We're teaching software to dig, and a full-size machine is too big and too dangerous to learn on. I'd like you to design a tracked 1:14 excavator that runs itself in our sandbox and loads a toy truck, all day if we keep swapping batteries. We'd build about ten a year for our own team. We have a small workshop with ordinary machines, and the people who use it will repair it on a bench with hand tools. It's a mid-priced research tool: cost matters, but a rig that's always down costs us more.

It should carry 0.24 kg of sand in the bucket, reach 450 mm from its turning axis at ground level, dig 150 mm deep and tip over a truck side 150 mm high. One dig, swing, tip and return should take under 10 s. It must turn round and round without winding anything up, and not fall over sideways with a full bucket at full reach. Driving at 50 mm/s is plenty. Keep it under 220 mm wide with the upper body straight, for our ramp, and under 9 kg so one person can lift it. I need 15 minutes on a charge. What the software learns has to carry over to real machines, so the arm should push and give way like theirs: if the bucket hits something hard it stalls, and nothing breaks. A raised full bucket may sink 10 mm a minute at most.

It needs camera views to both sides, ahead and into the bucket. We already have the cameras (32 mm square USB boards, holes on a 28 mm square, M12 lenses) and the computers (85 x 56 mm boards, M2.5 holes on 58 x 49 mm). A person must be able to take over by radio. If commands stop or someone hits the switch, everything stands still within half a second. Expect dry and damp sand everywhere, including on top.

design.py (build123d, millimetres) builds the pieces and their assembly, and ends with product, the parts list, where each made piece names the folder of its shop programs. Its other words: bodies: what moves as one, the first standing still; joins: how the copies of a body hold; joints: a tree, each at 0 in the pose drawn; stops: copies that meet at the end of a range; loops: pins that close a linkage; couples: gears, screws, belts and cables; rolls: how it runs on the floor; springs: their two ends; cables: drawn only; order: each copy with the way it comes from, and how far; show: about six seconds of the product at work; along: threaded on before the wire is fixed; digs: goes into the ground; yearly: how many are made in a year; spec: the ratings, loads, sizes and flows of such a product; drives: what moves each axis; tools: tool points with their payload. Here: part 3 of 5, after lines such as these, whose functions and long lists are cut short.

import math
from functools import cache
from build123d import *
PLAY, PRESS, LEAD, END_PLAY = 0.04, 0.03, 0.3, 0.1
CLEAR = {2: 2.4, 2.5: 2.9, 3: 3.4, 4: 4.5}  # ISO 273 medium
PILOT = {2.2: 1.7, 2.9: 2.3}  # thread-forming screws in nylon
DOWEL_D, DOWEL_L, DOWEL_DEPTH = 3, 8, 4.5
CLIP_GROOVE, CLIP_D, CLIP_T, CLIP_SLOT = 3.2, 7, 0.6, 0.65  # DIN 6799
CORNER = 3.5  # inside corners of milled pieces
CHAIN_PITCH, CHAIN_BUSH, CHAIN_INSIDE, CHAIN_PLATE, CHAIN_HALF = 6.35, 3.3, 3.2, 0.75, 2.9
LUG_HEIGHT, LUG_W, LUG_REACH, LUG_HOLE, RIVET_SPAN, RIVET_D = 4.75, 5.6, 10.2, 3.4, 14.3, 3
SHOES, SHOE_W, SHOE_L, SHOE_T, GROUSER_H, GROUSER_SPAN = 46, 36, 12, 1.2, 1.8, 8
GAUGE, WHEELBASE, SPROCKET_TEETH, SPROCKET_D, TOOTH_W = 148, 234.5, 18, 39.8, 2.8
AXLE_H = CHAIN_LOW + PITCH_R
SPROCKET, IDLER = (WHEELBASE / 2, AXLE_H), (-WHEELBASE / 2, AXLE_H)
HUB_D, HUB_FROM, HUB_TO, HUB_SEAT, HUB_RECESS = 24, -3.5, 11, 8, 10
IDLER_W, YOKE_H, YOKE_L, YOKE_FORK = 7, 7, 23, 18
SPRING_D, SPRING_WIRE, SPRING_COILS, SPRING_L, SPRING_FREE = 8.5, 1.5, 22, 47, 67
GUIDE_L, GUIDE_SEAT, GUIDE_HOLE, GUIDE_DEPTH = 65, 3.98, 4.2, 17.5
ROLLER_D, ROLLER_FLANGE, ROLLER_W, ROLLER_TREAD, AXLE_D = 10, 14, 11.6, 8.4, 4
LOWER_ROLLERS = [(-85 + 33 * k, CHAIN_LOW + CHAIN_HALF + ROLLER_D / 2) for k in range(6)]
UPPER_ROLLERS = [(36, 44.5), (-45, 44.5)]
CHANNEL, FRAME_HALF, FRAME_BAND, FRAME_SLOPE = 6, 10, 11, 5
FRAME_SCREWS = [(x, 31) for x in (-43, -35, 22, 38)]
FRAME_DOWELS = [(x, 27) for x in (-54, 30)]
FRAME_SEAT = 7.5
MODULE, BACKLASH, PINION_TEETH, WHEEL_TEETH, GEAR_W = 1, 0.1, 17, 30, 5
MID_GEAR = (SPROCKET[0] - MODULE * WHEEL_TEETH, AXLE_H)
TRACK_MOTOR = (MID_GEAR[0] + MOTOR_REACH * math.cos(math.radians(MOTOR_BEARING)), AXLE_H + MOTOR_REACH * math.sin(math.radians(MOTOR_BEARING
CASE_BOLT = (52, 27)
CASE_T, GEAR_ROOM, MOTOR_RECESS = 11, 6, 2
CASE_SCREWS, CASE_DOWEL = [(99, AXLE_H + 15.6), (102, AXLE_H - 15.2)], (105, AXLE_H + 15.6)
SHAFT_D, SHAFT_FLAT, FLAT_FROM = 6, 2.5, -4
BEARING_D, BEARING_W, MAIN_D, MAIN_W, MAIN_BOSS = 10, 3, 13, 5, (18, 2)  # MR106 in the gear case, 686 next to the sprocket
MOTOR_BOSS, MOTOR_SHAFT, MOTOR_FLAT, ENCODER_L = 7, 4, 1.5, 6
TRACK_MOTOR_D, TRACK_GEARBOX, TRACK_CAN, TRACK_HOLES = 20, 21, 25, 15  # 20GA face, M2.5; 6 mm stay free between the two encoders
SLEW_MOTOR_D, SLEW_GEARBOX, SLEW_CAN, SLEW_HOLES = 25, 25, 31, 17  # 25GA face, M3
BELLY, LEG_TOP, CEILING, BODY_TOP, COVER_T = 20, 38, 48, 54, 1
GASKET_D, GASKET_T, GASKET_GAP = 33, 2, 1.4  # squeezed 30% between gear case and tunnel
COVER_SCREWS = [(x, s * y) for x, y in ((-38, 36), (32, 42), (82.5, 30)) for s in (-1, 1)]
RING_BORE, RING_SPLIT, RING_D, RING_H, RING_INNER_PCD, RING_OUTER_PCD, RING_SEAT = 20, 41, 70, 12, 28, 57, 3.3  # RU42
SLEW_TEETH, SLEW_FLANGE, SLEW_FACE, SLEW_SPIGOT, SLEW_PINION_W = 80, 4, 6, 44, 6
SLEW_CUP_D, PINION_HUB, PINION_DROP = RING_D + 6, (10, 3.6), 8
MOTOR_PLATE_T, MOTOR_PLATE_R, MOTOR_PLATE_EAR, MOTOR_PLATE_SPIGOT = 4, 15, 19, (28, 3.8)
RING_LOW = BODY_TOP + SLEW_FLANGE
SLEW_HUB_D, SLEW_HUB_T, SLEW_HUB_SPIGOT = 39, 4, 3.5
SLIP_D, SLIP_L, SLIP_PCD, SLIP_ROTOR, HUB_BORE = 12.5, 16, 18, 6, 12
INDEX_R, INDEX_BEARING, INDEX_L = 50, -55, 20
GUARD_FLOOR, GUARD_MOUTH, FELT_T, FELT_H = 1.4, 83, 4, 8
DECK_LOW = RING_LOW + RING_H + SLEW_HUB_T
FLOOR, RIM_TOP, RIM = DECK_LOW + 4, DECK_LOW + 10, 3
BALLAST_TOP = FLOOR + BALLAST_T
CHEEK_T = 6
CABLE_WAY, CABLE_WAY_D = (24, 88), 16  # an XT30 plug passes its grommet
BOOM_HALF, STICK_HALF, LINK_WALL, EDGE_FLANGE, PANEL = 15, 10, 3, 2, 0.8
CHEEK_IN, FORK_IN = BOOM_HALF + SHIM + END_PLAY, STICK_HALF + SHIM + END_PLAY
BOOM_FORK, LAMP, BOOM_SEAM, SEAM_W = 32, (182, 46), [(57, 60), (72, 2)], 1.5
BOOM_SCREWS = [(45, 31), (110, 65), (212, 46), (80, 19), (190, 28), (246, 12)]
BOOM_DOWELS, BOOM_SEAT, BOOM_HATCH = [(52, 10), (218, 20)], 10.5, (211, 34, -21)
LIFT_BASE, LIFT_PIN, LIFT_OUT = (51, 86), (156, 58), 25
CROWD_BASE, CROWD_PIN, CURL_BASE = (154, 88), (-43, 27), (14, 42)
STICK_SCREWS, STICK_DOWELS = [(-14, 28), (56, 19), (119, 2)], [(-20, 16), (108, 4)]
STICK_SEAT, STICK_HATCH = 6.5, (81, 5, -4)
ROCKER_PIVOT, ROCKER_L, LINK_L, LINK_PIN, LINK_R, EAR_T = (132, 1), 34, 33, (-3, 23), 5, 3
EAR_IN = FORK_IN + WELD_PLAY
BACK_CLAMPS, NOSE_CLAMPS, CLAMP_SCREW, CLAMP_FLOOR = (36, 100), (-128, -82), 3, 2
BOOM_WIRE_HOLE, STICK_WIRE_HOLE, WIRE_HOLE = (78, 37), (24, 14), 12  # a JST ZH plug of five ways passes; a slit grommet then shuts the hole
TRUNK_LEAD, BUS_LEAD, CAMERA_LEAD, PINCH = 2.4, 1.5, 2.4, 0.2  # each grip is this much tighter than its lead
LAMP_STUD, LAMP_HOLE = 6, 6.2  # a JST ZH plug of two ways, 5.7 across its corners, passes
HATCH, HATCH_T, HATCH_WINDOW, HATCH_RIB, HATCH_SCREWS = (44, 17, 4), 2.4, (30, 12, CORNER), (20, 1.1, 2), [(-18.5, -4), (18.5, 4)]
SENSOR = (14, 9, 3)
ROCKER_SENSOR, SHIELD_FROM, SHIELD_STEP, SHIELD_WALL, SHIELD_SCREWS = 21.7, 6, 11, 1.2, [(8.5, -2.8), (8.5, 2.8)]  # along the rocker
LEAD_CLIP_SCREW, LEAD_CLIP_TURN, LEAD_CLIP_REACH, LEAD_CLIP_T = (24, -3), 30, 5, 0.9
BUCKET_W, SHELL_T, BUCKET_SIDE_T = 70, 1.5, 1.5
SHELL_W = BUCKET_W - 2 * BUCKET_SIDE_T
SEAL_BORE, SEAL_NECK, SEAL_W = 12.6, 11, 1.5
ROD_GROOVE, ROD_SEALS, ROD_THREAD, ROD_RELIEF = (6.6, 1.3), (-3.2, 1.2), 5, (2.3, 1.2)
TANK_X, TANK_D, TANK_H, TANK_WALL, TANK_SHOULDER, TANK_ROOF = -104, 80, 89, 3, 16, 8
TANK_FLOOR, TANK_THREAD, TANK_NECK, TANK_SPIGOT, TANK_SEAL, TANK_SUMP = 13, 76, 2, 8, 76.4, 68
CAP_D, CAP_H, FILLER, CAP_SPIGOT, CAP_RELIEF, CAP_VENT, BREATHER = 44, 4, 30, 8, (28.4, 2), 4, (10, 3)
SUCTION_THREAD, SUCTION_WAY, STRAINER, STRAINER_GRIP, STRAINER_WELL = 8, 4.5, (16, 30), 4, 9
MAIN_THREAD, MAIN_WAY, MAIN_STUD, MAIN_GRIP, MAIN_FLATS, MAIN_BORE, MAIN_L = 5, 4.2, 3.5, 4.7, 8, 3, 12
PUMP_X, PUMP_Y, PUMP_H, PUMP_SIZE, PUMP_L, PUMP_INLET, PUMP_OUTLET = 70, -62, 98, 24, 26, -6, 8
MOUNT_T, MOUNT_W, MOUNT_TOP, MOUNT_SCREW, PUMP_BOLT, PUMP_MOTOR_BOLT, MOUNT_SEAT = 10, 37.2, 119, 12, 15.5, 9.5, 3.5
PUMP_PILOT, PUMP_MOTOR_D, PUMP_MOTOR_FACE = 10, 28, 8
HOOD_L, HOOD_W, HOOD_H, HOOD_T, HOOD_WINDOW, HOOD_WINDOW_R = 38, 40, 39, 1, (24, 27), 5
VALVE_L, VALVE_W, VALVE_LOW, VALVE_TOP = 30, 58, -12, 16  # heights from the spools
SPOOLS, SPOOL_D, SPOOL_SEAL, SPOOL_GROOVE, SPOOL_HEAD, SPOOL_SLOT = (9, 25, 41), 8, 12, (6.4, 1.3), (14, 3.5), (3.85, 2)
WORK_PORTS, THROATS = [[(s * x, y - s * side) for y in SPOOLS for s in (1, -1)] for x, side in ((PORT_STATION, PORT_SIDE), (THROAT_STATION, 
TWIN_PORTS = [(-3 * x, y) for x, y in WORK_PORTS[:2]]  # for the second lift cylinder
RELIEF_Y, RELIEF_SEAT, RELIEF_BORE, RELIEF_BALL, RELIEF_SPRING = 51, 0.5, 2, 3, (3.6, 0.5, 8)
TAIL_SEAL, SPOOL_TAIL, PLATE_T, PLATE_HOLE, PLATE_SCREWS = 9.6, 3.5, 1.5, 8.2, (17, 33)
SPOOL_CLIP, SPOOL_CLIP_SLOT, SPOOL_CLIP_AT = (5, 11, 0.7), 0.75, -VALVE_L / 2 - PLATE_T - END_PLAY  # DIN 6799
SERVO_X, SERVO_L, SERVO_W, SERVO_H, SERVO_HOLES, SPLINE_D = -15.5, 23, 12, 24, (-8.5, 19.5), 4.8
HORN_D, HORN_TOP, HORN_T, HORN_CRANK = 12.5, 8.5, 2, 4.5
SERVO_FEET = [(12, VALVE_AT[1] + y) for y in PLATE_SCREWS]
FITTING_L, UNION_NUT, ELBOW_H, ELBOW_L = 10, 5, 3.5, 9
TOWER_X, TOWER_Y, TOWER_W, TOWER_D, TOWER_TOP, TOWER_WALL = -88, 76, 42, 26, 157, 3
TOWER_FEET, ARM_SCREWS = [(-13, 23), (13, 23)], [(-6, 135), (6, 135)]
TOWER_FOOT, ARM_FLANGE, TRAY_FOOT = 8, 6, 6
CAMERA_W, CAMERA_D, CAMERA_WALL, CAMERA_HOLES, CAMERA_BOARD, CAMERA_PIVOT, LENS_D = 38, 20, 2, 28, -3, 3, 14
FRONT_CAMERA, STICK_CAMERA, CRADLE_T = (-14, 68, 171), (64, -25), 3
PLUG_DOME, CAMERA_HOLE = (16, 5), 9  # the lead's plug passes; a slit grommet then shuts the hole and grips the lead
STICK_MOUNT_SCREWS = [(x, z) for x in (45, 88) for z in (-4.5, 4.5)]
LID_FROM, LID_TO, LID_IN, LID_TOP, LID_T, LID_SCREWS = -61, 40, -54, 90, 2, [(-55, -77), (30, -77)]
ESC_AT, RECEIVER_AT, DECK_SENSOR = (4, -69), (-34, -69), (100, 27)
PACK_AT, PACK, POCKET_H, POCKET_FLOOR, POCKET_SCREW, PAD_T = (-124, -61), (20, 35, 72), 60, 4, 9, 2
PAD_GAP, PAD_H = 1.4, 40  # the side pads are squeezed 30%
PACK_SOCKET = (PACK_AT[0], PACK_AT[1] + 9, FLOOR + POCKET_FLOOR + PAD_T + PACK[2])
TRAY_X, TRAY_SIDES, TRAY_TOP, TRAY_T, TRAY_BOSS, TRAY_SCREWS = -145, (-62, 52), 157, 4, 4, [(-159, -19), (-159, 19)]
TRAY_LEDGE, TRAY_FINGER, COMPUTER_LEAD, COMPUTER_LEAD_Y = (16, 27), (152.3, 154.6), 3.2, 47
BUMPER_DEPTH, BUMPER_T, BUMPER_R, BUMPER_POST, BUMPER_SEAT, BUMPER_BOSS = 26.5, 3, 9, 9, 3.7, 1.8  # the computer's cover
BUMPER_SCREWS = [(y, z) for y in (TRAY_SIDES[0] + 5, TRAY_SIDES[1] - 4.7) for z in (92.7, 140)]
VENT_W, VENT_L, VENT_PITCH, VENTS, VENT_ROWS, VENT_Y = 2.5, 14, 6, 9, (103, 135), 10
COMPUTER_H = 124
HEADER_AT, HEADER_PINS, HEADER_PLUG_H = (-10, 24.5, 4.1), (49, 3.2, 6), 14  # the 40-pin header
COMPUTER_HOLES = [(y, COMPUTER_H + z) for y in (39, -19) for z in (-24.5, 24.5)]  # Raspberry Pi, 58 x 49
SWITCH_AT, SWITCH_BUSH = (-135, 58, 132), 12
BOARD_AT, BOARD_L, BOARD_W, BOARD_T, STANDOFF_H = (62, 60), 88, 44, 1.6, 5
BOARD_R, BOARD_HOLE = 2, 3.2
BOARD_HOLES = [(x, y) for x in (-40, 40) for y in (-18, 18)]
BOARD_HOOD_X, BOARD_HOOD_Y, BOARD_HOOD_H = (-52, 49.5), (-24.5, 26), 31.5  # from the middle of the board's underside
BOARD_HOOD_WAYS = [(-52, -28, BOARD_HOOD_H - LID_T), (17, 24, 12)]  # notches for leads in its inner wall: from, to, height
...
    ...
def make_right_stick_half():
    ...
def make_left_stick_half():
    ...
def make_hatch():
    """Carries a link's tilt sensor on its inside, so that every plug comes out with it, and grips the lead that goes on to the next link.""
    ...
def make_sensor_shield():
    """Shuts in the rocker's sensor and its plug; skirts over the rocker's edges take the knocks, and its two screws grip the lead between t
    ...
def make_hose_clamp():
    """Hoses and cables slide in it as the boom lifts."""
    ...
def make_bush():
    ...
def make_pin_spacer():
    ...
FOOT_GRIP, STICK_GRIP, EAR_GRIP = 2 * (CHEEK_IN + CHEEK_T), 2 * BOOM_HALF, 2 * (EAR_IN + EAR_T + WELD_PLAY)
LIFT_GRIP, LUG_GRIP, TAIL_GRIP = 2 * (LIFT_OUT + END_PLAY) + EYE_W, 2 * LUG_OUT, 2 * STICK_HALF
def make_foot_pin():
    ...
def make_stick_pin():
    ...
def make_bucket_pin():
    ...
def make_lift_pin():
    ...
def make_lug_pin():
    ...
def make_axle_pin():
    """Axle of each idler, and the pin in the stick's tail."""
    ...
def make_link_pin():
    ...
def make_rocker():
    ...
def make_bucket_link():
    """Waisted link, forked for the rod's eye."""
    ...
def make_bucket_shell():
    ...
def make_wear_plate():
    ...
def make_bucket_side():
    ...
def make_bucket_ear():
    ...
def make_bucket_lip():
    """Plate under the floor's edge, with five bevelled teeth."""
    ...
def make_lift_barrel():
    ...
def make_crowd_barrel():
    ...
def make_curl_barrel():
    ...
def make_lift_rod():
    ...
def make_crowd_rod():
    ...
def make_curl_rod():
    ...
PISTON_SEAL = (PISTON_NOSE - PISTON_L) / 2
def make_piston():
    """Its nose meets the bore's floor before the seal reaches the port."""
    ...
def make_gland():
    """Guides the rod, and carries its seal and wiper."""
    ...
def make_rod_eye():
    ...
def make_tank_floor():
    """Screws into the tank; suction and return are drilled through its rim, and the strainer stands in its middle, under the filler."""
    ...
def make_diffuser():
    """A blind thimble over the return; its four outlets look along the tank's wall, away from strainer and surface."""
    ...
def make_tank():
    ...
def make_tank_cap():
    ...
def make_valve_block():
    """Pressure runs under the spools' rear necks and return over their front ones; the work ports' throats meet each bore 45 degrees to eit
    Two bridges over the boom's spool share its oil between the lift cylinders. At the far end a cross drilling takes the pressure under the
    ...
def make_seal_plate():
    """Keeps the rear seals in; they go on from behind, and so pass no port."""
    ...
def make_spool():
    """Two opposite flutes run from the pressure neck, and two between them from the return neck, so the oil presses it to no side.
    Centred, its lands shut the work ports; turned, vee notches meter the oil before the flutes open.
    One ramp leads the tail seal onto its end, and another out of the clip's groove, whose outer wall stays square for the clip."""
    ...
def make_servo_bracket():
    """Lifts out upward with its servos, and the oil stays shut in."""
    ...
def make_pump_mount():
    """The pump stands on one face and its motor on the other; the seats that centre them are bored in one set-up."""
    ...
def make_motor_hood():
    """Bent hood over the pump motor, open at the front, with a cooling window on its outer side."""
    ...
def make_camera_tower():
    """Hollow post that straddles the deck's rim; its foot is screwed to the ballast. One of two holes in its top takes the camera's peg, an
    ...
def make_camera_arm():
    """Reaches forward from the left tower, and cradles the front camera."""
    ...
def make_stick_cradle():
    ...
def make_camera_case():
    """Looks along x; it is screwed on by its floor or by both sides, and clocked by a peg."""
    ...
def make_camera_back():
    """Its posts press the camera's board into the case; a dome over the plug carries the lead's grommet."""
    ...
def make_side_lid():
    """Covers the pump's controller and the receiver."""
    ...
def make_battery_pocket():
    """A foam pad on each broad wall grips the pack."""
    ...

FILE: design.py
def make_computer_tray():
    """Upright plate behind the tank, with a shelf for the main switch, and a finger over the header that meets the key of a plug the wrong way round."""
    back, (x, y, z), (right, left), (ledge, half) = TRAY_X - TRAY_T, SWITCH_AT, TRAY_SIDES, TRAY_LEDGE
    with BuildPart() as part:
        plate = [(right, BALLAST_TOP), (y + 14, BALLAST_TOP), (y + 14, z), (left, TRAY_TOP), (right, TRAY_TOP)]
        extrude(outline(plate, plane=Plane.YZ.offset(back)), TRAY_T)
        block((back - ledge, back), (-half, half), (BALLAST_TOP, BALLAST_TOP + TRAY_FOOT))
        block((back, x + 10), (y - 14, y + 14), (z - TRAY_T, z))
        block((back - ledge, back), (-HEADER_AT[0] - 6, 6 - HEADER_AT[0]), TRAY_FINGER)
        notch = [(end, COMPUTER_H + HEADER_AT[1], COMPUTER_LEAD / 2) for end in (COMPUTER_LEAD_Y, y + 14)]  # holds the header's lead
        extrude(wrap(notch, plane=Plane.YZ.offset(back)), TRAY_T, mode=Mode.SUBTRACT)
        boss([(back, *at) for at in COMPUTER_HOLES], 7.5, TRAY_BOSS, -X)
        holes([(back - TRAY_BOSS, *at) for at in COMPUTER_HOLES], 3.5, TRAY_BOSS + TRAY_T, -X)
        boss([(TRAY_X, *at) for at in BUMPER_SCREWS], 7, BUMPER_BOSS, X)
        holes([(back, *at) for at in BUMPER_SCREWS], PILOT[2.9], BUMPER_BOSS + TRAY_T, -X, LEAD)
        holes(on(TRAY_SCREWS, BALLAST_TOP + TRAY_FOOT), CLEAR[3], TRAY_FOOT)
        holes([SWITCH_AT], SWITCH_BUSH + 0.5, TRAY_T)
    return part.part


def make_computer_cover():
    """Shuts in the computer and its plugs, and hands a knock on the tail to the tray. Air enters at the lower vents and leaves at the upper; the camera leads lie in two slots."""
    back, (right, left), (ledge, half) = TRAY_X - TRAY_T, TRAY_SIDES, TRAY_LEDGE
    tail = back - BUMPER_DEPTH
    with BuildPart() as part:
        block((tail, back), TRAY_SIDES, (BALLAST_TOP, TRAY_TOP))
        fillet(part.edges().group_by(Axis.X)[0].sort_by(Axis.Z)[-1], BUMPER_R)
        with BuildPart(mode=Mode.SUBTRACT) as room:
            block((tail + BUMPER_T, back), (right + LID_T, left - LID_T), (BALLAST_TOP + LID_T, TRAY_TOP - LID_T))
            fillet(room.edges().group_by(Axis.X)[0].sort_by(Axis.Z)[-1], BUMPER_R - BUMPER_T)
        block((back - ledge - 0.3, back), (-half - 0.3, half + 0.3), (BALLAST_TOP, BALLAST_TOP + LID_T), Mode.SUBTRACT)
        boss([(back, *at) for at in BUMPER_SCREWS], BUMPER_POST, BUMPER_DEPTH - BUMPER_T, -X)
        holes([(tail, *at) for at in BUMPER_SCREWS], 6.2, BUMPER_DEPTH - BUMPER_SEAT, -X)
        holes([(tail, *at) for at in BUMPER_SCREWS], CLEAR[3], BUMPER_DEPTH, -X)
        for _, up, out in USB_PORTS[1::2]:
            slot = [(x, COMPUTER_H + up, CAMERA_LEAD / 2 + 0.2) for x in (back - TRAY_BOSS - out, back)]
            extrude(wrap(slot, plane=Plane.XZ.offset(-right)), -LID_T, mode=Mode.SUBTRACT)
        with BuildSketch(Plane.YZ.offset(tail)):
            with Locations(*[(VENT_Y, z) for z in VENT_ROWS]), GridLocations(VENT_PITCH, 0, VENTS, 1):
                SlotOverall(VENT_L, VENT_W, rotation=90)
        extrude(amount=BUMPER_T, mode=Mode.SUBTRACT)
    return part.part


def make_board_hood():
    """Sheds spilled sand off the control board. It stands on two posts over the board's front standoffs, and is open toward the servos for leads and air."""
    (rear, front), (inner, outer), low = BOARD_HOOD_X, BOARD_HOOD_Y, RIM_TOP - FLOOR - STANDOFF_H + 0.3
    with BuildPart() as part:
        block(BOARD_HOOD_X, BOARD_HOOD_Y, (low, BOARD_HOOD_H))
        fillet(part.edges().filter_by(Axis.Z).group_by(Axis.X)[-1], CORNER)
        chamfer(part.edges().group_by(Axis.Z)[-1], 0.8)
        block((rear, front - LID_T), (inner + LID_T, outer - LID_T), (low, BOARD_HOOD_H - LID_T), Mode.SUBTRACT)
        for start, end, height in BOARD_HOOD_WAYS:
            block((start, end), (inner, inner + LID_T), (low, height), Mode.SUBTRACT)
        boss(on(BOARD_HOLES[2:], BOARD_T), 7, BOARD_HOOD_H - BOARD_T)
        holes(on(BOARD_HOLES[2:], BOARD_HOOD_H), CLEAR[3], BOARD_HOOD_H)
    return part.part


def make_control_board():
    with BuildPart() as part:
        with BuildSketch():
            RectangleRounded(BOARD_L, BOARD_W, BOARD_R)
        extrude(amount=BOARD_T)
        holes(on(BOARD_HOLES, BOARD_T), BOARD_HOLE, BOARD_T)
    return part.part


# ---------------------------------------------------------------- bought parts


@cache
def screw(kind, d, length):
    """ISO 4762 cap, ISO 7380 button, ISO 10642 countersunk or pan-head thread-forming screw."""
    head, high, key = {
        ("cap", 2): (3.8, 2, 1.5), ("cap", 2.5): (4.5, 2.5, 2), ("cap", 3): (5.5, 3, 2.5), ("button", 3): (5.7, 1.65, 2), ("button", 4): (7.6, 2.2, 2.5),
        ("sunk", 2.5): (5.6, 0, 1.5), ("sunk", 3): (6.72, 0, 2), ("pan", 2.2): (4.2, 1.8, 1.5), ("pan", 2.9): (5.6, 2.2, 2)}[kind, d]
    crown = {
        "cap": [(d, 0), (head, 0), (head, high, d / 10)],
        "button": [(d, 0), (head, 0), (head, 0.2 * high), (0.8 * head, 0.7 * high), (0.5 * head, high)],
        "sunk": [(d, (d - head) / 2), (head, 0)],
        "pan": [(d, 0), (head, 0), (head, high, 0.4 * high)]}[kind]
    with BuildPart() as part:
        revolve(lathe_section((0, -length), (d, -length, 0.12 * d), *crown, (0, high)))
        hexagon(key, high, -0.4 * d, Mode.SUBTRACT)
    return part.part


def hexagon(flats, z, height, mode=Mode.ADD):
    extrude(outline(bolt_circle(flats / math.cos(math.pi / 6), 6), plane=Plane.XY.offset(z)), height, mode=mode)


@cache
def ring(bore, d, height):
    with BuildPart() as part:
        revolve(lathe_section((bore, 0), (d, 0), (d, height), (bore, height)))
    return part.part


@cache
def dowel(d, length):
    with BuildPart() as part:
        revolve(lathe_section((0, 0), (d, 0, d / 10), (d, length, d / 10), (0, length)))
    return part.part


def nut(d, flats, height):
    with BuildPart() as part:
        hexagon(flats, 0, height)
        holes([(0, 0, height)], d, height)
    return part.part


@cache
def grommet(hole, wall, bore):
    with BuildPart() as part:
        revolve(lathe_section((bore, 0), (hole, 0), (hole, wall / 2), (hole + 2, wall / 2), (hole + 2, wall / 2 + 1, 0.4), (bore, wall / 2 + 1, 0.4)))
        mirror(about=Plane.XY)
    return part.part


@cache
def o_ring(bore, cord):
    with BuildPart() as part:
        Torus((bore + cord) / 2, cord / 2)
    return part.part


@cache
def shoulder_screw(length):
    """z = 0 is the shoulder that seats."""
    with BuildPart() as part:
        revolve(lathe_section((0, -3.8), (3, -3.8, LEAD), (3, 0), (AXLE_D - PLAY, 0), (AXLE_D - PLAY, length), (6.5, length), (6.5, length + 2, LEAD), (0, length + 2)))
        hexagon(2, length + 2, -1.5, Mode.SUBTRACT)
    return part.part


@cache
def e_clip(bore, d, thickness):
    with BuildPart() as part:
        add(ring(bore, d, thickness))
        block((0, d), (-0.42 * bore, 0.42 * bore), (0, thickness), Mode.SUBTRACT)
    return part.part


def make_rivet():
    grip = SHOE_T + CHAIN_PLATE
    with BuildPart() as part:
        revolve(lathe_section((0, 1.8), (3, 1.35), (5.2, 0), (RIVET_D, 0), (RIVET_D, -grip), (5.2, -grip), (3, -grip - 1.35), (0, -grip - 1.7)))
    return part.part


def make_chain():
    inner, outer = CHAIN_INSIDE / 2, CHAIN_INSIDE / 2 + CHAIN_PLATE
    with BuildPart() as link:
        with GridLocations(CHAIN_PITCH, 0, 2, 1):
            Cylinder(CHAIN_BUSH / 2, 2 * outer)
            Cylinder(1.15, 2 * (outer + 2 * CHAIN_PLATE))
        for s in SIDES:
            with BuildSketch(Plane.XY.offset(s * outer)):
                SlotCenterToCenter(CHAIN_PITCH, 5)
            extrude(amount=s * CHAIN_PLATE)
            block((-LUG_W / 2, LUG_W / 2), (-LUG_HEIGHT, 0), (s * outer, s * (outer + CHAIN_PLATE)))
            block((-LUG_W / 2, LUG_W / 2), (-LUG_HEIGHT, CHAIN_PLATE - LUG_HEIGHT), (s * outer, s * LUG_REACH))
            holes([(0, -LUG_HEIGHT, s * RIVET_SPAN / 2)], LUG_HOLE, CHAIN_PLATE, -Y)
    with BuildPart() as part:
        with BuildSketch(Plane.XY.offset(inner), Plane.XY.offset(-outer)):
            add(wrap(CHAIN_WHEELS, CHAIN_HALF))
            add(wrap(CHAIN_WHEELS, -CHAIN_HALF), mode=Mode.SUBTRACT)
        extrude(amount=CHAIN_PLATE)
        with Locations(*outer_links()):
            add(link.part)
    return part.part


@cache
def gearmotor(d, gearbox, can, span, thread_d):
    """Face on z = 0, shaft along +z. The encoder's board is soldered onto the can's tags, with its magnet behind it and its socket on -x."""
    end = -gearbox - can
    with BuildPart() as part:
        revolve(lathe_section((0, end), (d - 0.6, end, 1), (d - 0.6, -gearbox), (d, -gearbox), (d, 0, LEAD), (MOTOR_BOSS - PLAY, 0), (MOTOR_BOSS - PLAY, 2.5, LEAD), (0, 2.5)))
        boss([(0, 0, end)], d - 1, BOARD_T, -Z)
        boss([(0, 0, end)], d / 2, ENCODER_L, -Z)
        block((-d / 2 - 2, 3 - d / 2), (-5.3, 5.3), (end, end - 5))
        holes([(0, 0, 2.5)], MOTOR_SHAFT + PLAY, 10.5)
        holes([(0, s * span / 2, 0) for s in SIDES], thread_d, 2 * thread_d)
    return part.part


@cache
def motor_shaft(length):
    with BuildPart() as part:
        revolve(lathe_section((0, -8), (MOTOR_SHAFT, -8), (MOTOR_SHAFT, length, LEAD), (0, length)))
        block((-2, 2), (MOTOR_FLAT, 2), (3, length), Mode.SUBTRACT)
    return part.part


def make_slew_outer_ring():
    with BuildPart() as part:
        revolve(lathe_section((RING_SPLIT + 0.1, 0), (RING_D, 0, 0.6), (RING_D, RING_H, 0.6), (RING_SPLIT + 0.1, RING_H), (RING_SPLIT + 0.1, 8), (RING_SPLIT + 4.1, 6), (RING_SPLIT + 0.1, 4)))
        holes(on(bolt_circle(RING_OUTER_PCD, 6), RING_H), CLEAR[3], RING_H)
        holes(on(bolt_circle(RING_OUTER_PCD, 6), RING_H), 6.5, RING_SEAT)
    return part.part


def make_slew_inner_ring():
    with BuildPart() as part:
        revolve(lathe_section((RING_BORE, 0, 0.6), (RING_SPLIT, 0), (RING_SPLIT, 4), (RING_SPLIT + 4, 6), (RING_SPLIT, 8), (RING_SPLIT, RING_H), (RING_BORE, RING_H, 0.6)))
        holes(on(bolt_circle(RING_INNER_PCD, 6), RING_H), 3, RING_H)
    return part.part


def make_slip_ring():
    with BuildPart() as part:
        revolve(lathe_section((0, -2), (24, -2), (24, 0), (SLIP_D, 0), (SLIP_D, SLIP_L, 0.5), (0, SLIP_L)))
        holes([(0, 0, SLIP_L)], SLIP_ROTOR, 12)
        holes(on(bolt_circle(SLIP_PCD, 3), 0), CLEAR[2.5], 2)
    return part.part


def make_index_switch():
    with BuildPart() as part:
        boss([(0, 0, 0)], 5, INDEX_L, -Z)
        hexagon(7, 0, 3)
    return part.part


@cache
def fitting(thread, reach, flats):
    """Straight hose nipple with its knurled nut."""
    with BuildPart() as part:
        revolve(lathe_section((0, -reach), (thread, -reach), (thread, 0), (flats - 1, 0), (flats - 1, 4), (flats + 0.5, 4, LEAD), (flats + 0.5, FITTING_L, 0.6), (0, FITTING_L)))
        hexagon(flats, 0, 3)
        holes([(0, 0, FITTING_L)], thread / 2, FITTING_L + reach)
    return part.part


@cache
def union(thread, reach, flats, bore, length):
    """Straight hose nipple with its hexagon union nut."""
    with BuildPart() as part:
        revolve(lathe_section((0, -reach), (thread, -reach), (thread, 0), (flats - 1, 0), (flats - 1, length), (0, length)))
        hexagon(flats, 0, 3)
        hexagon(flats, length, -UNION_NUT)
        holes([(0, 0, length)], bore, length + reach)
    return part.part


@cache
def make_elbow():
    """Banjo elbow; the hose leaves along x."""
    with BuildPart() as part:
        Box(5.5, 5.5, 6.5, align=LOW)
        chamfer(part.edges().group_by(Axis.Z)[-1], 0.4)
        boss([(0, 0, 0)], 3, 3, -Z)
        boss([(0, 0, ELBOW_H)], 4, ELBOW_L, X)
        boss([(ELBOW_L, 0, ELBOW_H)], 5.5, 5, -X)
        holes([(0, 0, -3)], 1.5, ELBOW_H + 4, -Z)
        holes([(ELBOW_L, 0, ELBOW_H)], 1.4, ELBOW_L, X)
    return part.part


@cache
def plug(thread, reach, flats, head):
    with BuildPart() as part:
        boss([(0, 0, 0)], thread, reach, -Z)
        hexagon(flats, 0, head)
    return part.part


def make_relief_ball():
    with BuildPart() as part:
        Sphere(RELIEF_BALL / 2)
    return part.part


def set_screw(d, length):
    """ISO 4026."""
    with BuildPart() as part:
        revolve(lathe_section((0, -length), (d, -length, 0.12 * d), (d, 0), (0, 0)))
        hexagon(d / 2, 0, -0.4 * d, Mode.SUBTRACT)
    return part.part


def make_strainer():
    """A thimble of wire mesh on a stud; grit settles round its collar, and a socket reaches its hexagon through the filler."""
    (d, height), reach = STRAINER, STRAINER_GRIP - 0.5
    with BuildPart() as part:
        revolve(lathe_section((0, -reach), (SUCTION_THREAD, -reach, 0.5), (SUCTION_THREAD, 0), (d, 0), (d, height, 0.5), (0, height)))
        hexagon(10, height, 4)
        holes([(0, 0, -reach)], 5, reach + 5, -Z)
        holes([(0, 0, height - 2)], d - 2, height - 6)
        with Locations((0, 0, 5)), PolarLocations(d / 2, 8):
            Box(4, 4, height - 8, align=LOW, mode=Mode.SUBTRACT)
    return part.part


@cache
def make_servo():
    with BuildPart() as part:
        block((-SERVO_W / 2, SERVO_L - SERVO_W / 2), (-SERVO_W / 2, SERVO_W / 2), (-SERVO_H, 0))
        block((SERVO_HOLES[0] - 2.2, SERVO_HOLES[1] + 2.2), (-SERVO_W / 2, SERVO_W / 2), (-6, -4))
        boss([(0, 0, 0)], 11, 4)
        holes([(0, 0, 4)], SPLINE_D + PLAY, 8)
        holes([(x, 0, -4) for x in SERVO_HOLES], 2.4, 2)
    return part.part


@cache
def make_servo_horn():
    """The output shaft with its round horn; the head of a screw in it runs in the spool's slot, so their axes need not meet."""
    with BuildPart() as part:
        revolve(lathe_section((0, -4), (SPLINE_D, -4), (SPLINE_D, 4.1), (6.6, 4.1), (6.6, HORN_TOP - HORN_T), (HORN_D, HORN_TOP - HORN_T), (HORN_D, HORN_TOP), (0, HORN_TOP)))
        holes(on(bolt_circle(2 * HORN_CRANK, 4), HORN_TOP), 2, HORN_T)
    return part.part


def make_pump():
    """Flange on z = 0, ports in its back."""
    half = PUMP_SIZE / 2
    with BuildPart() as part:
        extrude(outline([(-half, -half), (half, -half), (half, half), (-half, half)], 3), -PUMP_L)
        extrude(wrap([(0, -PUMP_BOLT, 4), (0, PUMP_BOLT, 4)]), -3)
        boss([(0, 0, 0)], PUMP_PILOT - PLAY, 2)
        holes([(0, 0, 2)], 6 + PLAY, 14)
        holes([(0, s * PUMP_BOLT, 0) for s in SIDES], CLEAR[3], 3)
        holes([(PUMP_INLET, 0, -PUMP_L)], SUCTION_THREAD, 7, -Z)
        holes([(PUMP_OUTLET, 0, -PUMP_L)], MAIN_THREAD, 6, -Z)
        boss([(i * 8, j * 8, -PUMP_L) for i in SIDES for j in SIDES], 4, 1.5, -Z)
    return part.part


def make_pump_shaft():
    """The motor's flat drives it; the socket's play is more than the two seats can be off."""
    with BuildPart() as part:
        boss([(0, 0, -12)], 6, 18)
        extrude(flatted(3.3, 1.17, 6), -7, mode=Mode.SUBTRACT)
        holes([(0, 0, 6)], 3.3, 0.5, lead=LEAD)
    return part.part


def make_pump_stator():
    with BuildPart() as part:
        revolve(lathe_section((3.2, 0), (PUMP_MOTOR_D - PLAY, 0, LEAD), (PUMP_MOTOR_D - PLAY, 6), (22, 6), (22, 24), (3.2, 24)))
        holes([(s * PUMP_MOTOR_BOLT, 0, 0) for s in SIDES], 3, 5, -Z)
    return part.part


def make_pump_rotor():
    with BuildPart() as part:
        revolve(lathe_section((0, -8), (3.17, -8, LEAD), (3.17, 24.1), (22.6, 24.1), (22.6, 6.5), (PUMP_MOTOR_D, 6.5), (PUMP_MOTOR_D, 28, 2), (0, 28)))
        block((-2, 2), (1.1, 2), (-8, -1), Mode.SUBTRACT)
        holes(on(bolt_circle(15, 5), 28), 5, 4)
    return part.part


@cache
def make_camera_module():
    """32 mm board with an M12 lens; its socket is on the back."""
    face = CAMERA_BOARD + BOARD_T
    with BuildPart() as part:
        block((CAMERA_BOARD, face), (-16, 16), (-16, 16))
        block((face, face + 5), (-8, 8), (-8, 8))
        block((CAMERA_BOARD - 5, CAMERA_BOARD), (-4, 4), (-2, 2))
        boss([(face, 0, 0)], LENS_D, 21, X)
        holes([(face + 21, 0, 0)], 8, 1.5, X, 1.4)
        holes([(face, *at) for at in CAMERA_POSTS], 2.4, BOARD_T, X)
    return part.part


USB_PORTS, USB_PLUG_L = [(44.5, y, z) for y in (-19, -1) for z in (5.5, 13.5)], 14

def make_computer():
    with BuildPart() as part:
        with BuildSketch():
            RectangleRounded(85, 56, 3)
        extrude(amount=BOARD_T)
        for y in (-19, -1):
            block((27, 44.5), (y - 7, y + 7), (BOARD_T, 17.5))  # USB
        block((23, 44.5), (10, 26), (BOARD_T, 15))  # Ethernet
        with Locations(HEADER_AT):
            Box(50.8, 5, HEADER_AT[2] - BOARD_T, align=HIGH)
            Box(*HEADER_PINS, align=LOW)
        for k in range(5):
            block((-21 + 3.2 * k, -19.4 + 3.2 * k), (-3, 11), (BOARD_T, 9))  # heat sink
        for x, y, z in USB_PORTS:
            block((x - 9, x), (y - 6, y + 6), (z - 2.24, z + 2.24), Mode.SUBTRACT)  # sprung onto the plug
        holes([(-y, z - COMPUTER_H, BOARD_T) for y, z in COMPUTER_HOLES], 2.7, BOARD_T)
    return part.part


@cache
def make_usb_plug():
    """USB type A."""
    with BuildPart() as part:
        block((-9, 1), (-6, 6), (-2.25, 2.25))
        extrude(outline([(1, -7.5), (10, -7.5), (USB_PLUG_L, -3), (USB_PLUG_L, 3), (10, 7.5), (1, 7.5)], 1), 3.5, both=True)
    return part.part


def make_header_plug():
    """Plug of 2 x 20 ways, with a key on -y; its lead leaves the hood along -x."""
    length, width, height = HEADER_PINS
    with BuildPart() as part:
        Box(52, 6, HEADER_PLUG_H, align=LOW)
        block((-2, 2), (-4.5, -3), (0, height))
        Box(length, width - 0.02, height + 1, align=LOW, mode=Mode.SUBTRACT)
    return part.part


def make_main_switch():
    """Its shoulder lies under the shelf, on z = 0."""
    with BuildPart() as part:
        block((-8, 8), (-14, 14), (-18, 0))
        revolve(lathe_section((0, 0), (SWITCH_BUSH, 0), (SWITCH_BUSH, 11), (4, 11), (6, 28, 1.5), (0, 28)))
        for s in SIDES:
            block((-3, 3), (s * 9.6, s * 10.4), (-24, -18))
    return part.part


@cache
def make_standoff():
    with BuildPart() as part:
        hexagon(5, 0, STANDOFF_H)
        boss([(0, 0, 0)], 3, 4, -Z)
        holes([(0, 0, STANDOFF_H)], 3, 4.2)
    return part.part


@cache
def make_work_lamp():
    """Shines along x; its leads pass through the stud, and end in a JST ZH plug."""
    with BuildPart() as part:
        extrude(outline([(-4, -3), (4, -5), (4, 5), (-4, 3)], 1), 7)
        boss([(0, 0, 0)], LAMP_STUD, 4, -Z)
        holes([(4, 0, 3.5)], 5, 0.6, X)
    return part.part


def make_lead_clip():
    """P-clip: its screw on the origin, the lead along y."""
    eye = (LEAD_CLIP_REACH, 2.5, CAMERA_LEAD / 2 + LEAD_CLIP_T)
    with BuildPart() as part:
        block((-3, LEAD_CLIP_REACH), (-2.5, 2.5), (0, 2 * LEAD_CLIP_T))
        boss([eye], CAMERA_LEAD - PINCH + 2 * LEAD_CLIP_T, 5, -Y)
        holes([eye], CAMERA_LEAD - PINCH, 5, Y)
        holes([(0, 0, 0)], CLEAR[2], 2 * LEAD_CLIP_T, -Z)
    return part.part


@cache
def unit(length, width, height):
    """A sleeved or potted electric unit, or a pad."""
    with BuildPart() as part:
        with BuildSketch():
            RectangleRounded(length, width, 1.5)
        extrude(amount=height)
    return part.part


def make_battery():
    with BuildPart() as part:
        add(unit(*PACK))
        with Locations((0, PACK_SOCKET[1] - PACK_AT[1], PACK[2])):
            Box(4, 8.6, 5, align=HIGH, mode=Mode.SUBTRACT)  # the pack's XT30 socket hangs on a short lead
    return part.part


def make_battery_plug():
    """XT30."""
    with BuildPart() as part:
        add(unit(5.2, 10.2, 7))
        Box(4.02, 8.6, 4.8, align=HIGH)
    return part.part


# ---------------------------------------------------------------- assembly

CHAINS = [Pos(0, s * GAUGE / 2) * UPRIGHT for s in SIDES]
YOKES = [Pos(IDLER[0], s * GAUGE / 2, AXLE_H) for s in SIDES]
GEAR_MID, MOTOR_FACE = -FRAME_HALF - GEAR_ROOM / 2, MOTOR_RECESS - FRAME_HALF - CASE_T
AXLE_PINS = [*[track(s, IDLER) for s in SIDES], STICK * Pos(*CROWD_PIN)]
LIFT_PINS = [ARM * Pos(*LIFT_BASE), BOOM * Pos(*LIFT_PIN)]
LUG_PINS = [BOOM * Pos(*CROWD_BASE), STICK * Pos(*CURL_BASE)]
LINK_PINS = [STICK * Pos(*ROCKER_PIVOT), ROCKER * Pos(ROCKER_L, 0), BUCKET * Pos(*LINK_PIN)]
CLIPS = [
    at * Rot(0, 0, -90) * face * Pos(0, 0, grip / 2 + END_PLAY)
    for places, grip in ((AXLE_PINS, TAIL_GRIP), ([BOOM], FOOT_GRIP), ([STICK], STICK_GRIP), ([BUCKET], EAR_GRIP), (LIFT_PINS, LIFT_GRIP), (LUG_PINS, LUG_GRIP), (LINK_PINS, EAR_GRIP))
    for at in places for face in BOTH_FACES]
NIPPLES = [VALVE * Pos(*at, VALVE_TOP) for at in WORK_PORTS + TWIN_PORTS]
MAIN_NIPPLES = [*[VALVE * facing(at, -Y) for at in galleries(0)], TANK * TANK_PORTS[1], PUMP * Pos(PUMP_OUTLET, 0, -PUMP_L) * FLIP]
SUCTION_NIPPLES = [TANK * TANK_PORTS[0], PUMP * Pos(PUMP_INLET, 0, -PUMP_L) * FLIP]
WIRE_HOLES = [BOOM * Pos(*BOOM_WIRE_HOLE, -BOOM_HALF), STICK * Pos(*STICK_WIRE_HOLE, -STICK_HALF)]
SENSORS = [BOOM * HATCHES[0] * FLIP, STICK * HATCHES[1] * FLIP, SHIELD * Pos(ROCKER_SENSOR, 0), DECK * Pos(*DECK_SENSOR, FLOOR)]

if __name__ == "__main__":
    chain, shoe, rivet, roller, clip = make_chain(), make_shoe(), make_rivet(), make_roller(), e_clip(CLIP_GROOVE, CLIP_D, CLIP_T)
    assembly = Compound(children=[
        Location() * make_lower_frame(),  # Lower frame-1
        Pos(0, 0, BELLY - COVER_T) * make_belly_cover(),  # Belly cover-1
        *[Pos(*at, BELLY - COVER_T) * FLIP * screw("button", 3, 6) for at in COVER_SCREWS],  # Cover screw
        CHAINS[0] * make_right_track_frame(),  # Right track frame-1
        CHAINS[1] * make_left_track_frame(),  # Left track frame-1
        *[track(s, at, FRAME_SEAT) * screw("cap", 3, 25) for s in SIDES for at in FRAME_SCREWS + [CASE_BOLT]],  # Frame screw
        *[track(s, at, -FRAME_HALF - DOWEL_L / 2) * dowel(DOWEL_D, DOWEL_L) for s in SIDES for at in FRAME_DOWELS],  # Dowel
        CHAINS[0] * Pos(0, 0, -FRAME_HALF) * make_right_gear_case(),  # Right gear case-1
        CHAINS[1] * Pos(0, 0, FRAME_HALF) * make_left_gear_case(),  # Left gear case-1
        *[track(s, at, -CHANNEL) * screw("sunk", 3, 10) for s in SIDES for at in CASE_SCREWS],  # Case screw
        *[track(s, TRACK_MOTOR, MOTOR_FACE) * gearmotor(TRACK_MOTOR_D, TRACK_GEARBOX, TRACK_CAN, TRACK_HOLES, 2.5) for s in SIDES],  # Track motor
        *[track(s, TRACK_MOTOR, -FRAME_HALF - CASE_T - GASKET_T) * ring(TRACK_MOTOR_D, GASKET_D, GASKET_T) for s in SIDES],  # Motor gasket
        *[track(s, TRACK_MOTOR, MOTOR_FACE, PINION_TURN) * motor_shaft(10) for s in SIDES],  # Track motor shaft
        *[track(s, at, -FRAME_HALF - GEAR_ROOM) * screw("sunk", 2.5, 6) for s in SIDES for at in TRACK_MOTOR_SCREWS],  # Track motor screw
        *[track(s, TRACK_MOTOR, GEAR_MID - GEAR_W / 2, PINION_TURN) * make_track_pinion() for s in SIDES],  # Track pinion
        *[track(s, MID_GEAR, GEAR_MID, MID_TURN) * make_middle_gear() for s in SIDES],  # Middle gear
        *[track(s, MID_GEAR, GEAR_MID - 6.5) * dowel(AXLE_D, 12) for s in SIDES],  # Gear axle
        *[track(s, SPROCKET) * make_drive_shaft() for s in SIDES],  # Drive shaft
        *[track(s, SPROCKET, -FRAME_HALF - GEAR_ROOM - BEARING_W) * ring(8.05, BEARING_D, BEARING_W) for s in SIDES],  # Bearing outer ring
        *[track(s, SPROCKET, -FRAME_HALF - GEAR_ROOM - BEARING_W) * ring(SHAFT_D, 8, BEARING_W) for s in SIDES],  # Bearing inner ring
        *[track(s, SPROCKET, -FRAME_HALF) * ring(9.55, MAIN_D, MAIN_W) for s in SIDES],  # Main bearing outer ring
        *[track(s, SPROCKET, -FRAME_HALF) * ring(SHAFT_D, 9.5, MAIN_W) for s in SIDES],  # Main bearing inner ring
        *[track(s, SPROCKET) * make_sprocket() for s in SIDES],  # Sprocket
        *[track(s, SPROCKET, HUB_SEAT) * ring(3.2, 9, 0.8) for s in SIDES],  # Sprocket washer
        *[track(s, SPROCKET, HUB_SEAT + 0.8) * screw("button", 3, 6) for s in SIDES],  # Sprocket screw
        *[track(s, IDLER) * make_idler() for s in SIDES],  # Idler
        *[at * make_idler_yoke() for at in YOKES],  # Idler yoke
        *[at * facing((YOKE_FORK, 0, 0), X) * dowel(AXLE_D, GUIDE_L) for at in YOKES],  # Spring guide
        *[at * facing((YOKE_L, 0, 0), X) * ring(SPRING_D - 2 * SPRING_WIRE, SPRING_D, SPRING_L) for at in YOKES],  # Track spring
        *[track(s, at) * roller for s in SIDES for at in LOWER_ROLLERS + UPPER_ROLLERS],  # Roller
        *[track(s, at, -CHANNEL) * shoulder_screw(CHANNEL + FRAME_HALF) for s in SIDES for at in LOWER_ROLLERS],  # Lower axle
        *[track(s, at, -CHANNEL) * shoulder_screw(2 * CHANNEL) for s in SIDES for at in UPPER_ROLLERS],  # Upper axle
        *[at * chain for at in CHAINS],  # Chain
        *[at * link * Pos(0, -LUG_HEIGHT) * shoe for at in CHAINS for link in outer_links()],  # Shoe
        *[at * link * facing((0, CHAIN_PLATE - LUG_HEIGHT, s * RIVET_SPAN / 2), Y) * rivet for at in CHAINS for link in outer_links() for s in SIDES],  # Rivet
        Pos(0, 0, BODY_TOP) * make_slew_gear(),  # Slew gear-1
        Pos(0, 0, RING_LOW + RING_H - SLEW_FACE - FELT_H - 0.3) * ring(SLEW_CUP_D, SLEW_CUP_D + 2 * FELT_T, FELT_H),  # Felt strip-1
        Pos(0, 0, RING_LOW) * make_slew_outer_ring(),  # Slew outer ring-1
        DECK * Pos(0, 0, RING_LOW) * make_slew_inner_ring(),  # Slew inner ring-1
        *[Pos(*at, RING_LOW + RING_H - RING_SEAT) * screw("cap", 3, 20) for at in bolt_circle(RING_OUTER_PCD, 6)],  # Ring screw
        DECK * Pos(0, 0, RING_LOW + RING_H) * make_slew_hub(),  # Slew hub-1
        Pos(0, 0, DECK_LOW - SLEW_HUB_T / 2) * grommet(HUB_BORE, SLEW_HUB_T + 2 * SLEW_HUB_SPIGOT, 5.6),  # Hub grommet-1
        Pos(0, 0, CEILING) * make_slip_ring(),  # Slip ring-1
        Pos(0, 0, CEILING + 4) * dowel(SLIP_ROTOR - 0.06, 19),  # Slip ring rotor-1
        *[Pos(*at, CEILING - 2) * FLIP * screw("cap", 2.5, 6) for at in bolt_circle(SLIP_PCD, 3)],  # Slip ring screw
        Pos(INDEX_R, 0, BODY_TOP - 3) * ring(0, 6, 3),  # Index magnet-1
        DECK * Pos(*polar(INDEX_R, INDEX_BEARING), FLOOR) * make_index_switch(),  # Index sensor-1
        DECK * make_deck(),  # Deck-1
        *[DECK * Pos(*at, FLOOR) * screw("cap", 3, 16) for at in bolt_circle(RING_INNER_PCD, 6)],  # Deck screw
        DECK * Pos(0, 0, DECK_LOW) * make_slew_guard(),  # Slew guard-1
        *[DECK * Pos(*at, FLOOR) * screw("pan", 2.9, 9.5) for at in GUARD_SCREWS],  # Guard screw
        MOTOR_PLATE * make_motor_plate(),  # Motor plate-1
        *[DECK * Pos(*at, FLOOR + MOTOR_PLATE_T) * screw("button", 3, 8) for at in MOTOR_PLATE_FEET],  # Motor plate screw
        MOTOR_PLATE * Rot(0, 180, 0) * gearmotor(SLEW_MOTOR_D, SLEW_GEARBOX, SLEW_CAN, SLEW_HOLES, 3),  # Slew motor-1
        SLEW_SHAFT * motor_shaft(12),  # Slew motor shaft-1
        SLEW_SHAFT * Pos(0, 0, PINION_DROP) * make_slew_pinion(),  # Slew pinion-1
        SLEW_SHAFT * facing((0, MOTOR_FLAT + 3, PINION_DROP - PINION_HUB[1] / 2), Y) * set_screw(2, 3),  # Pinion screw-1
        *[MOTOR_PLATE * Pos(*at, -MOTOR_PLATE_SPIGOT[1]) * FLIP * screw("sunk", 3, 8) for at in SLEW_MOTOR_SCREWS],  # Slew motor screw
        *[ARM * Pos(0, 0, -s * (CHEEK_IN + CHEEK_T / 2)) * make_cheek() for s in SIDES],  # Cheek
        *[ARM * Pos(*CABLE_WAY, -s * (CHEEK_IN + CHEEK_T / 2)) * grommet(CABLE_WAY_D, CHEEK_T, CABLE_WAY_D - 2) for s in SIDES],  # Cheek grommet
        *[DECK * Pos(*at, DECK_LOW) * FLIP * screw("button", 3, 10) for at in CHEEK_FEET + VALVE_FEET + MOUNT_FEET],  # Floor screw
        DECK * Pos(0, 0, FLOOR) * make_counterweight(),  # Counterweight-1
        TANK * make_tank_floor(),  # Tank floor-1
        TANK * Pos(0, 0, TANK_FLOOR + TANK_NECK / 2) * o_ring(74, 1.5),  # Tank seal-1
        TANK * Pos(0, 0, TANK_FLOOR) * make_tank(),  # Tank-1
        TANK * Pos(0, 0, TANK_FLOOR + TANK_H) * make_tank_cap(),  # Tank cap-1
        TANK * Pos(0, 0, TANK_FLOOR + TANK_H + CAP_H - BREATHER[1]) * ring(0, *BREATHER),  # Breather-1
        TANK * Pos(0, 0, TANK_FLOOR) * make_strainer(),  # Strainer-1
        TANK * DIFFUSER_SEAT * make_diffuser(),  # Diffuser-1
        *[DECK * Pos(*at, DECK_LOW) * FLIP * screw("button", 4, 20) for at in TANK_FEET],  # Tank screw
        VALVE * make_valve_block(),  # Valve block-1
        *[at * make_spool() for at in SPOOL_PLACES],  # Spool
        *[at * Pos(0, 0, SPOOL_SEAL) * o_ring(6.2, 1) for at in SPOOL_PLACES],  # Spool seal
        *[at * Pos(0, 0, (SPOOL_GROOVE[1] - VALVE_L) / 2) * o_ring(7.8, 1) for at in SPOOL_PLACES],  # Tail seal
        VALVE * Plane((-VALVE_L / 2, 0, 0), x_dir=Y, z_dir=-X).location * make_seal_plate(),  # Seal plate-1
        *[VALVE * facing((-VALVE_L / 2 - PLATE_T, y, 0), -X) * screw("cap", 2.5, 6) for y in PLATE_SCREWS],  # Plate screw
        *[at * Pos(0, 0, SPOOL_CLIP_AT) * Rot(0, 180, 0) * e_clip(*SPOOL_CLIP) for at in SPOOL_PLACES],  # Spool clip
        *[VALVE * facing(at, Y) * plug(MAIN_THREAD, MAIN_STUD, MAIN_FLATS, 2) for at in galleries(VALVE_W)],  # Main plug
        *[VALVE * mouth * plug(3, 3, 5, 1.5) for mouth, _ in CROSS_WAYS],  # Gallery plug
        RELIEF * Pos(0, 0, RELIEF_BALL_H) * make_relief_ball(),  # Relief ball-1
        RELIEF * Pos(0, 0, RELIEF_SPRING_H) * ring(RELIEF_SPRING[0] - 2 * RELIEF_SPRING[1], RELIEF_SPRING[0], RELIEF_SPRING[2]),  # Relief spring-1
        RELIEF * Pos(0, 0, RELIEF_SPRING_H + RELIEF_SPRING[2] + 10) * set_screw(5, 10),  # Relief screw-1
        RELIEF * Pos(0, 0, VALVE_TOP) * nut(5, 8, 4),  # Relief nut-1
        DECK * make_servo_bracket(),  # Servo bracket-1
        *[at * make_servo() for at in SERVOS],  # Servo
        *[at * make_servo_horn() for at in SERVOS],  # Servo horn
        *[at * Pos(HORN_CRANK, 0, HORN_TOP) * screw("cap", 2, 3) for at in SERVOS],  # Crank screw
        *[at * Pos(x, 0, -4) * screw("pan", 2.2, 6.5) for at in SERVOS for x in SERVO_HOLES],  # Servo screw
        *[DECK * Pos(*at, FLOOR + 4) * screw("button", 3, 8) for at in SERVO_FEET],  # Bracket screw
        PUMP * make_pump_mount(),  # Pump mount-1
        PUMP * make_pump(),  # Pump-1
        PUMP * make_pump_shaft(),  # Pump shaft-1
        PUMP * Pos(0, 0, PUMP_MOTOR_FACE) * make_pump_stator(),  # Pump motor stator-1
        PUMP * Pos(0, 0, PUMP_MOTOR_FACE) * make_pump_rotor(),  # Pump motor rotor-1
        *[PUMP * Pos(s * PUMP_MOTOR_BOLT, 0, MOUNT_SEAT) * FLIP * screw("cap", 3, 8) for s in SIDES],  # Pump screw
        *[PUMP * Pos(0, s * PUMP_BOLT, -3) * FLIP * screw("cap", 3, 8) for s in SIDES],  # Pump screw
        DECK * Pos(PUMP_X, PUMP_Y, MOUNT_TOP) * make_motor_hood(),  # Motor hood-1
        *[DECK * Pos(*at, MOUNT_TOP + HOOD_T) * screw("button", 3, 6) for at in MOUNT_FEET],  # Hood screw
        *[at * union(3, 3, 5, 1.5, FITTING_L) for at in NIPPLES],  # Nipple
        *[at * union(MAIN_THREAD, MAIN_STUD, MAIN_FLATS, MAIN_BORE, MAIN_L) for at in MAIN_NIPPLES],  # Main nipple
        *[at * fitting(SUCTION_THREAD, 5, 10) for at in SUCTION_NIPPLES],  # Suction nipple
        BOOM * make_right_boom_half(),  # Right boom half-1
        BOOM * make_left_boom_half(),  # Left boom half-1
        *[BOOM * Pos(*at, -BOOM_SEAT) * FLIP * screw("cap", 2.5, 16) for at in BOOM_SCREWS],  # Boom screw
        STICK * make_right_stick_half(),  # Right stick half-1
        STICK * make_left_stick_half(),  # Left stick half-1
        *[STICK * Pos(*at, -STICK_SEAT) * FLIP * screw("cap", 2.5, 12) for at in STICK_SCREWS],  # Stick screw
        *[link * Pos(*at, -DOWEL_L / 2) * dowel(DOWEL_D, DOWEL_L) for link, places in ((BOOM, BOOM_DOWELS), (STICK, STICK_DOWELS)) for at in places],  # Dowel
        *[track(s, CASE_DOWEL, -FRAME_HALF - DOWEL_L / 2) * dowel(DOWEL_D, DOWEL_L) for s in SIDES],  # Case dowel
        *[DECK * Pos(*at, FLOOR - DOWEL_L / 2) * dowel(DOWEL_D, DOWEL_L) for at in DECK_DOWELS],  # Deck dowel
        *[at * face * Pos(0, 0, half) * make_bush() for at, half in ((BOOM, BOOM_HALF), (STICK, STICK_HALF), (BUCKET, STICK_HALF)) for face in BOTH_FACES],  # Bush
        *[BOOM * Pos(*LAMP) * face * Pos(0, 0, BOOM_HALF - PANEL) * make_work_lamp() for face in BOTH_FACES],  # Work lamp
        WIRE_HOLES[0] * Pos(0, 0, (LINK_WALL + PANEL) / 2) * grommet(WIRE_HOLE, LINK_WALL - PANEL, TRUNK_LEAD - PINCH),  # Boom grommet-1
        WIRE_HOLES[1] * Pos(0, 0, (LINK_WALL + PANEL) / 2) * grommet(WIRE_HOLE, LINK_WALL - PANEL, BUS_LEAD - PINCH),  # Arm grommet-1
        *[BOOM * at * make_hose_clamp() for at in CLAMPS],  # Hose clamp
        *[BOOM * at * facing((0, CLAMP_FLOOR, s * CLAMP_SCREW), Y) * screw("cap", 2, 5) for at in CLAMPS for s in SIDES],  # Clamp screw
        *[at * unit(*SENSOR) for at in SENSORS],  # Tilt sensor
        *[link * at * make_hatch() for link, at in zip((BOOM, STICK), HATCHES)],  # Hatch
        *[link * at * Pos(*hole, HATCH_T) * screw("cap", 2, 5) for link, at in zip((BOOM, STICK), HATCHES) for hole in HATCH_SCREWS],  # Hatch screw
        SHIELD * make_sensor_shield(),  # Sensor shield-1
        *[SHIELD * Pos(*at, HATCH_T) * screw("cap", 2, 5) for at in SHIELD_SCREWS],  # Shield screw
        LEAD_CLIP * make_lead_clip(),  # Lead clip-1
        LEAD_CLIP * Pos(0, 0, 2 * LEAD_CLIP_T) * screw("cap", 2, 5),  # Lead clip screw-1
        *[ROCKER * face * Pos(0, 0, EAR_IN) * make_rocker() for face in BOTH_FACES],  # Rocker
        LINK * make_bucket_link(),  # Bucket link-1
        BUCKET * make_bucket_shell(),  # Bucket shell-1
        *[BUCKET * Pos(0, 0, z) * make_bucket_side() for z in (SHELL_W / 2, -BUCKET_W / 2)],  # Bucket side
        *[BUCKET * Pos(0, 0, z) * make_bucket_ear() for z in (EAR_IN, -EAR_IN - EAR_T)],  # Bucket ear
        BUCKET * LIP * make_bucket_lip(),  # Bucket lip-1
        BUCKET * make_wear_plate(),  # Wear plate-1
        BOOM * make_foot_pin(),  # Foot pin-1
        STICK * make_stick_pin(),  # Stick pin-1
        BUCKET * make_bucket_pin(),  # Bucket pin-1
        *[at * make_axle_pin() for at in AXLE_PINS],  # Axle pin
        *[at * make_lift_pin() for at in LIFT_PINS],  # Lift pin
        *[at * make_lug_pin() for at in LUG_PINS],  # Lug pin
        *[at * make_link_pin() for at in LINK_PINS],  # Link pin
        *[LIFT_PINS[1] * face * Pos(0, 0, BOOM_HALF) * make_pin_spacer() for face in BOTH_FACES],  # Pin spacer
        *[at * clip for at in CLIPS],  # Clip
        *[ram.base * make_lift_barrel() for ram in RAMS[:2]],  # Lift barrel
        RAMS[2].base * make_crowd_barrel(),  # Crowd barrel-1
        RAMS[3].base * make_curl_barrel(),  # Curl barrel-1
        *[ram.piston * make_lift_rod() for ram in RAMS[:2]],  # Lift rod
        RAMS[2].piston * make_crowd_rod(),  # Crowd rod-1
        RAMS[3].piston * make_curl_rod(),  # Curl rod-1
        *[ram.piston * make_piston() for ram in RAMS],  # Piston
        *[ram.piston * Pos(0, 0, PISTON_SEAL) * o_ring(7.2, 1.5) for ram in RAMS],  # Piston seal
        *[ram.head * make_gland() for ram in RAMS],  # Gland
        *[ram.head * Pos(0, 0, -SEAL_W / 2) * o_ring(10.8, 1) for ram in RAMS],  # Gland seal
        *[ram.head * Pos(0, 0, z) * o_ring(4.8, 1) for ram in RAMS for z in ROD_SEALS],  # Rod seal
        *[ram.eye * make_rod_eye() for ram in RAMS],  # Rod eye
        *[at * make_elbow() for ram in RAMS for at in ram.ports],  # Elbow

        *[at * make_camera_tower() for at in TOWERS],  # Camera tower
        *[DECK * Pos(*at, BALLAST_TOP + TOWER_FOOT) * screw("button", 3, 12) for at in TOWER_SCREWS],  # Foot screw
        *[DECK * Pos(*at, BALLAST_TOP + TRAY_FOOT) * screw("button", 3, 10) for at in TRAY_SCREWS],  # Tray screw
        DECK * make_camera_arm(),  # Camera arm-1
        *[DECK * facing((TOWER_X + TOWER_W / 2 + ARM_FLANGE, TOWER_Y + y, z), X) * screw("pan", 2.9, 13) for y, z in ARM_SCREWS],  # Arm screw
        STICK * STICK_BELLY * make_stick_cradle(),  # Stick cradle-1
        *[STICK * STICK_BELLY * facing((x, -CRADLE_T, z), -Y) * screw("cap", 2, 6) for x, z in STICK_MOUNT_SCREWS],  # Cradle screw
        *[at * make_camera_case() for at in CAMERAS],  # Camera case
        *[at * make_camera_module() for at in CAMERAS],  # Camera module
        *[at * make_camera_back() for at in CAMERAS],  # Camera back
        *[at * facing(((CAMERA_WALL - CAMERA_D) / 2 - PLUG_DOME[1], 0, 0), X) * grommet(CAMERA_HOLE, CAMERA_WALL, CAMERA_LEAD - PINCH) for at in CAMERAS],  # Camera grommet
        *[at * facing((-CAMERA_D / 2, *post), -X) * screw("pan", 2.2, 13) for at in CAMERAS for post in CAMERA_POSTS],  # Camera screw
        *[at * facing((CAMERA_PIVOT, 0, -CAMERA_W / 2 - TOWER_WALL), -Z) * screw("pan", 2.9, 9.5) for at in CAMERAS[:2]],  # Aiming screw
        *[at * facing((CAMERA_PIVOT, s * (CAMERA_W / 2 + CRADLE_T), 0), s * Y) * screw("pan", 2.9, 9.5) for at in CAMERAS[2:] for s in SIDES],  # Aiming screw
        DECK * Pos(*ESC_AT, FLOOR) * unit(40, 22, 8),  # Pump controller-1
        DECK * Pos(*RECEIVER_AT, FLOOR) * unit(24, 18, 7),  # Receiver-1
        DECK * make_side_lid(),  # Side lid-1
        *[DECK * Pos(*at, LID_TOP) * screw("button", 3, 16) for at in LID_SCREWS],  # Lid screw
        DECK * Pos(*PACK_AT, FLOOR) * make_battery_pocket(),  # Battery pocket-1
        *[DECK * Pos(*at, FLOOR + POCKET_FLOOR) * screw("sunk", 3, 8) for at in POCKET_FEET],  # Pocket screw
        DECK * Pos(*PACK_AT, FLOOR + POCKET_FLOOR) * unit(*PACK[:2], PAD_T),  # Foam pad-1
        *[DECK * Pos(*PACK_AT, FLOOR + PAD_H) * Rot(0, 90 * s, 0) * Pos(0, 0, -PACK[0] / 2 - PAD_GAP) * unit(*PACK[:2], PAD_T) for s in SIDES],  # Foam pad
        DECK * Pos(*PACK_AT, FLOOR + POCKET_FLOOR + PAD_T) * make_battery(),  # Battery-1
        DECK * Pos(*PACK_SOCKET) * make_battery_plug(),  # Battery plug-1
        DECK * make_computer_tray(),  # Computer tray-1
        *[COMPUTER * Pos(-y, z - COMPUTER_H) * ring(2.5, 3.5, -4) for y, z in COMPUTER_HOLES],  # Insert
        COMPUTER * make_computer(),  # Computer-1
        *[COMPUTER * Pos(*at) * make_usb_plug() for at in USB_PORTS],  # USB plug
        COMPUTER * Pos(*HEADER_AT) * make_header_plug(),  # Header plug-1
        *[COMPUTER * Pos(-y, z - COMPUTER_H, BOARD_T) * screw("cap", 2.5, 6) for y, z in COMPUTER_HOLES],  # Computer screw
        DECK * make_computer_cover(),  # Computer cover-1
        *[DECK * facing((TRAY_X - TRAY_T - BUMPER_SEAT, *at), -X) * screw("pan", 2.9, 9.5) for at in BUMPER_SCREWS],  # Computer cover screw
        DECK * Pos(*SWITCH_AT) * Pos(0, 0, -TRAY_T) * make_main_switch(),  # Main switch-1
        DECK * Pos(*SWITCH_AT) * nut(SWITCH_BUSH, 14, 2.5),  # Switch nut-1
        *[DECK * Pos(*at, FLOOR) * make_standoff() for at in BOARD_FEET],  # Standoff
        BOARD * make_control_board(),  # Control board-1
        *[BOARD * Pos(*at, BOARD_T) * screw("button", 3, 5) for at in BOARD_HOLES[:2]],  # Board screw
        BOARD * make_board_hood(),  # Board hood-1
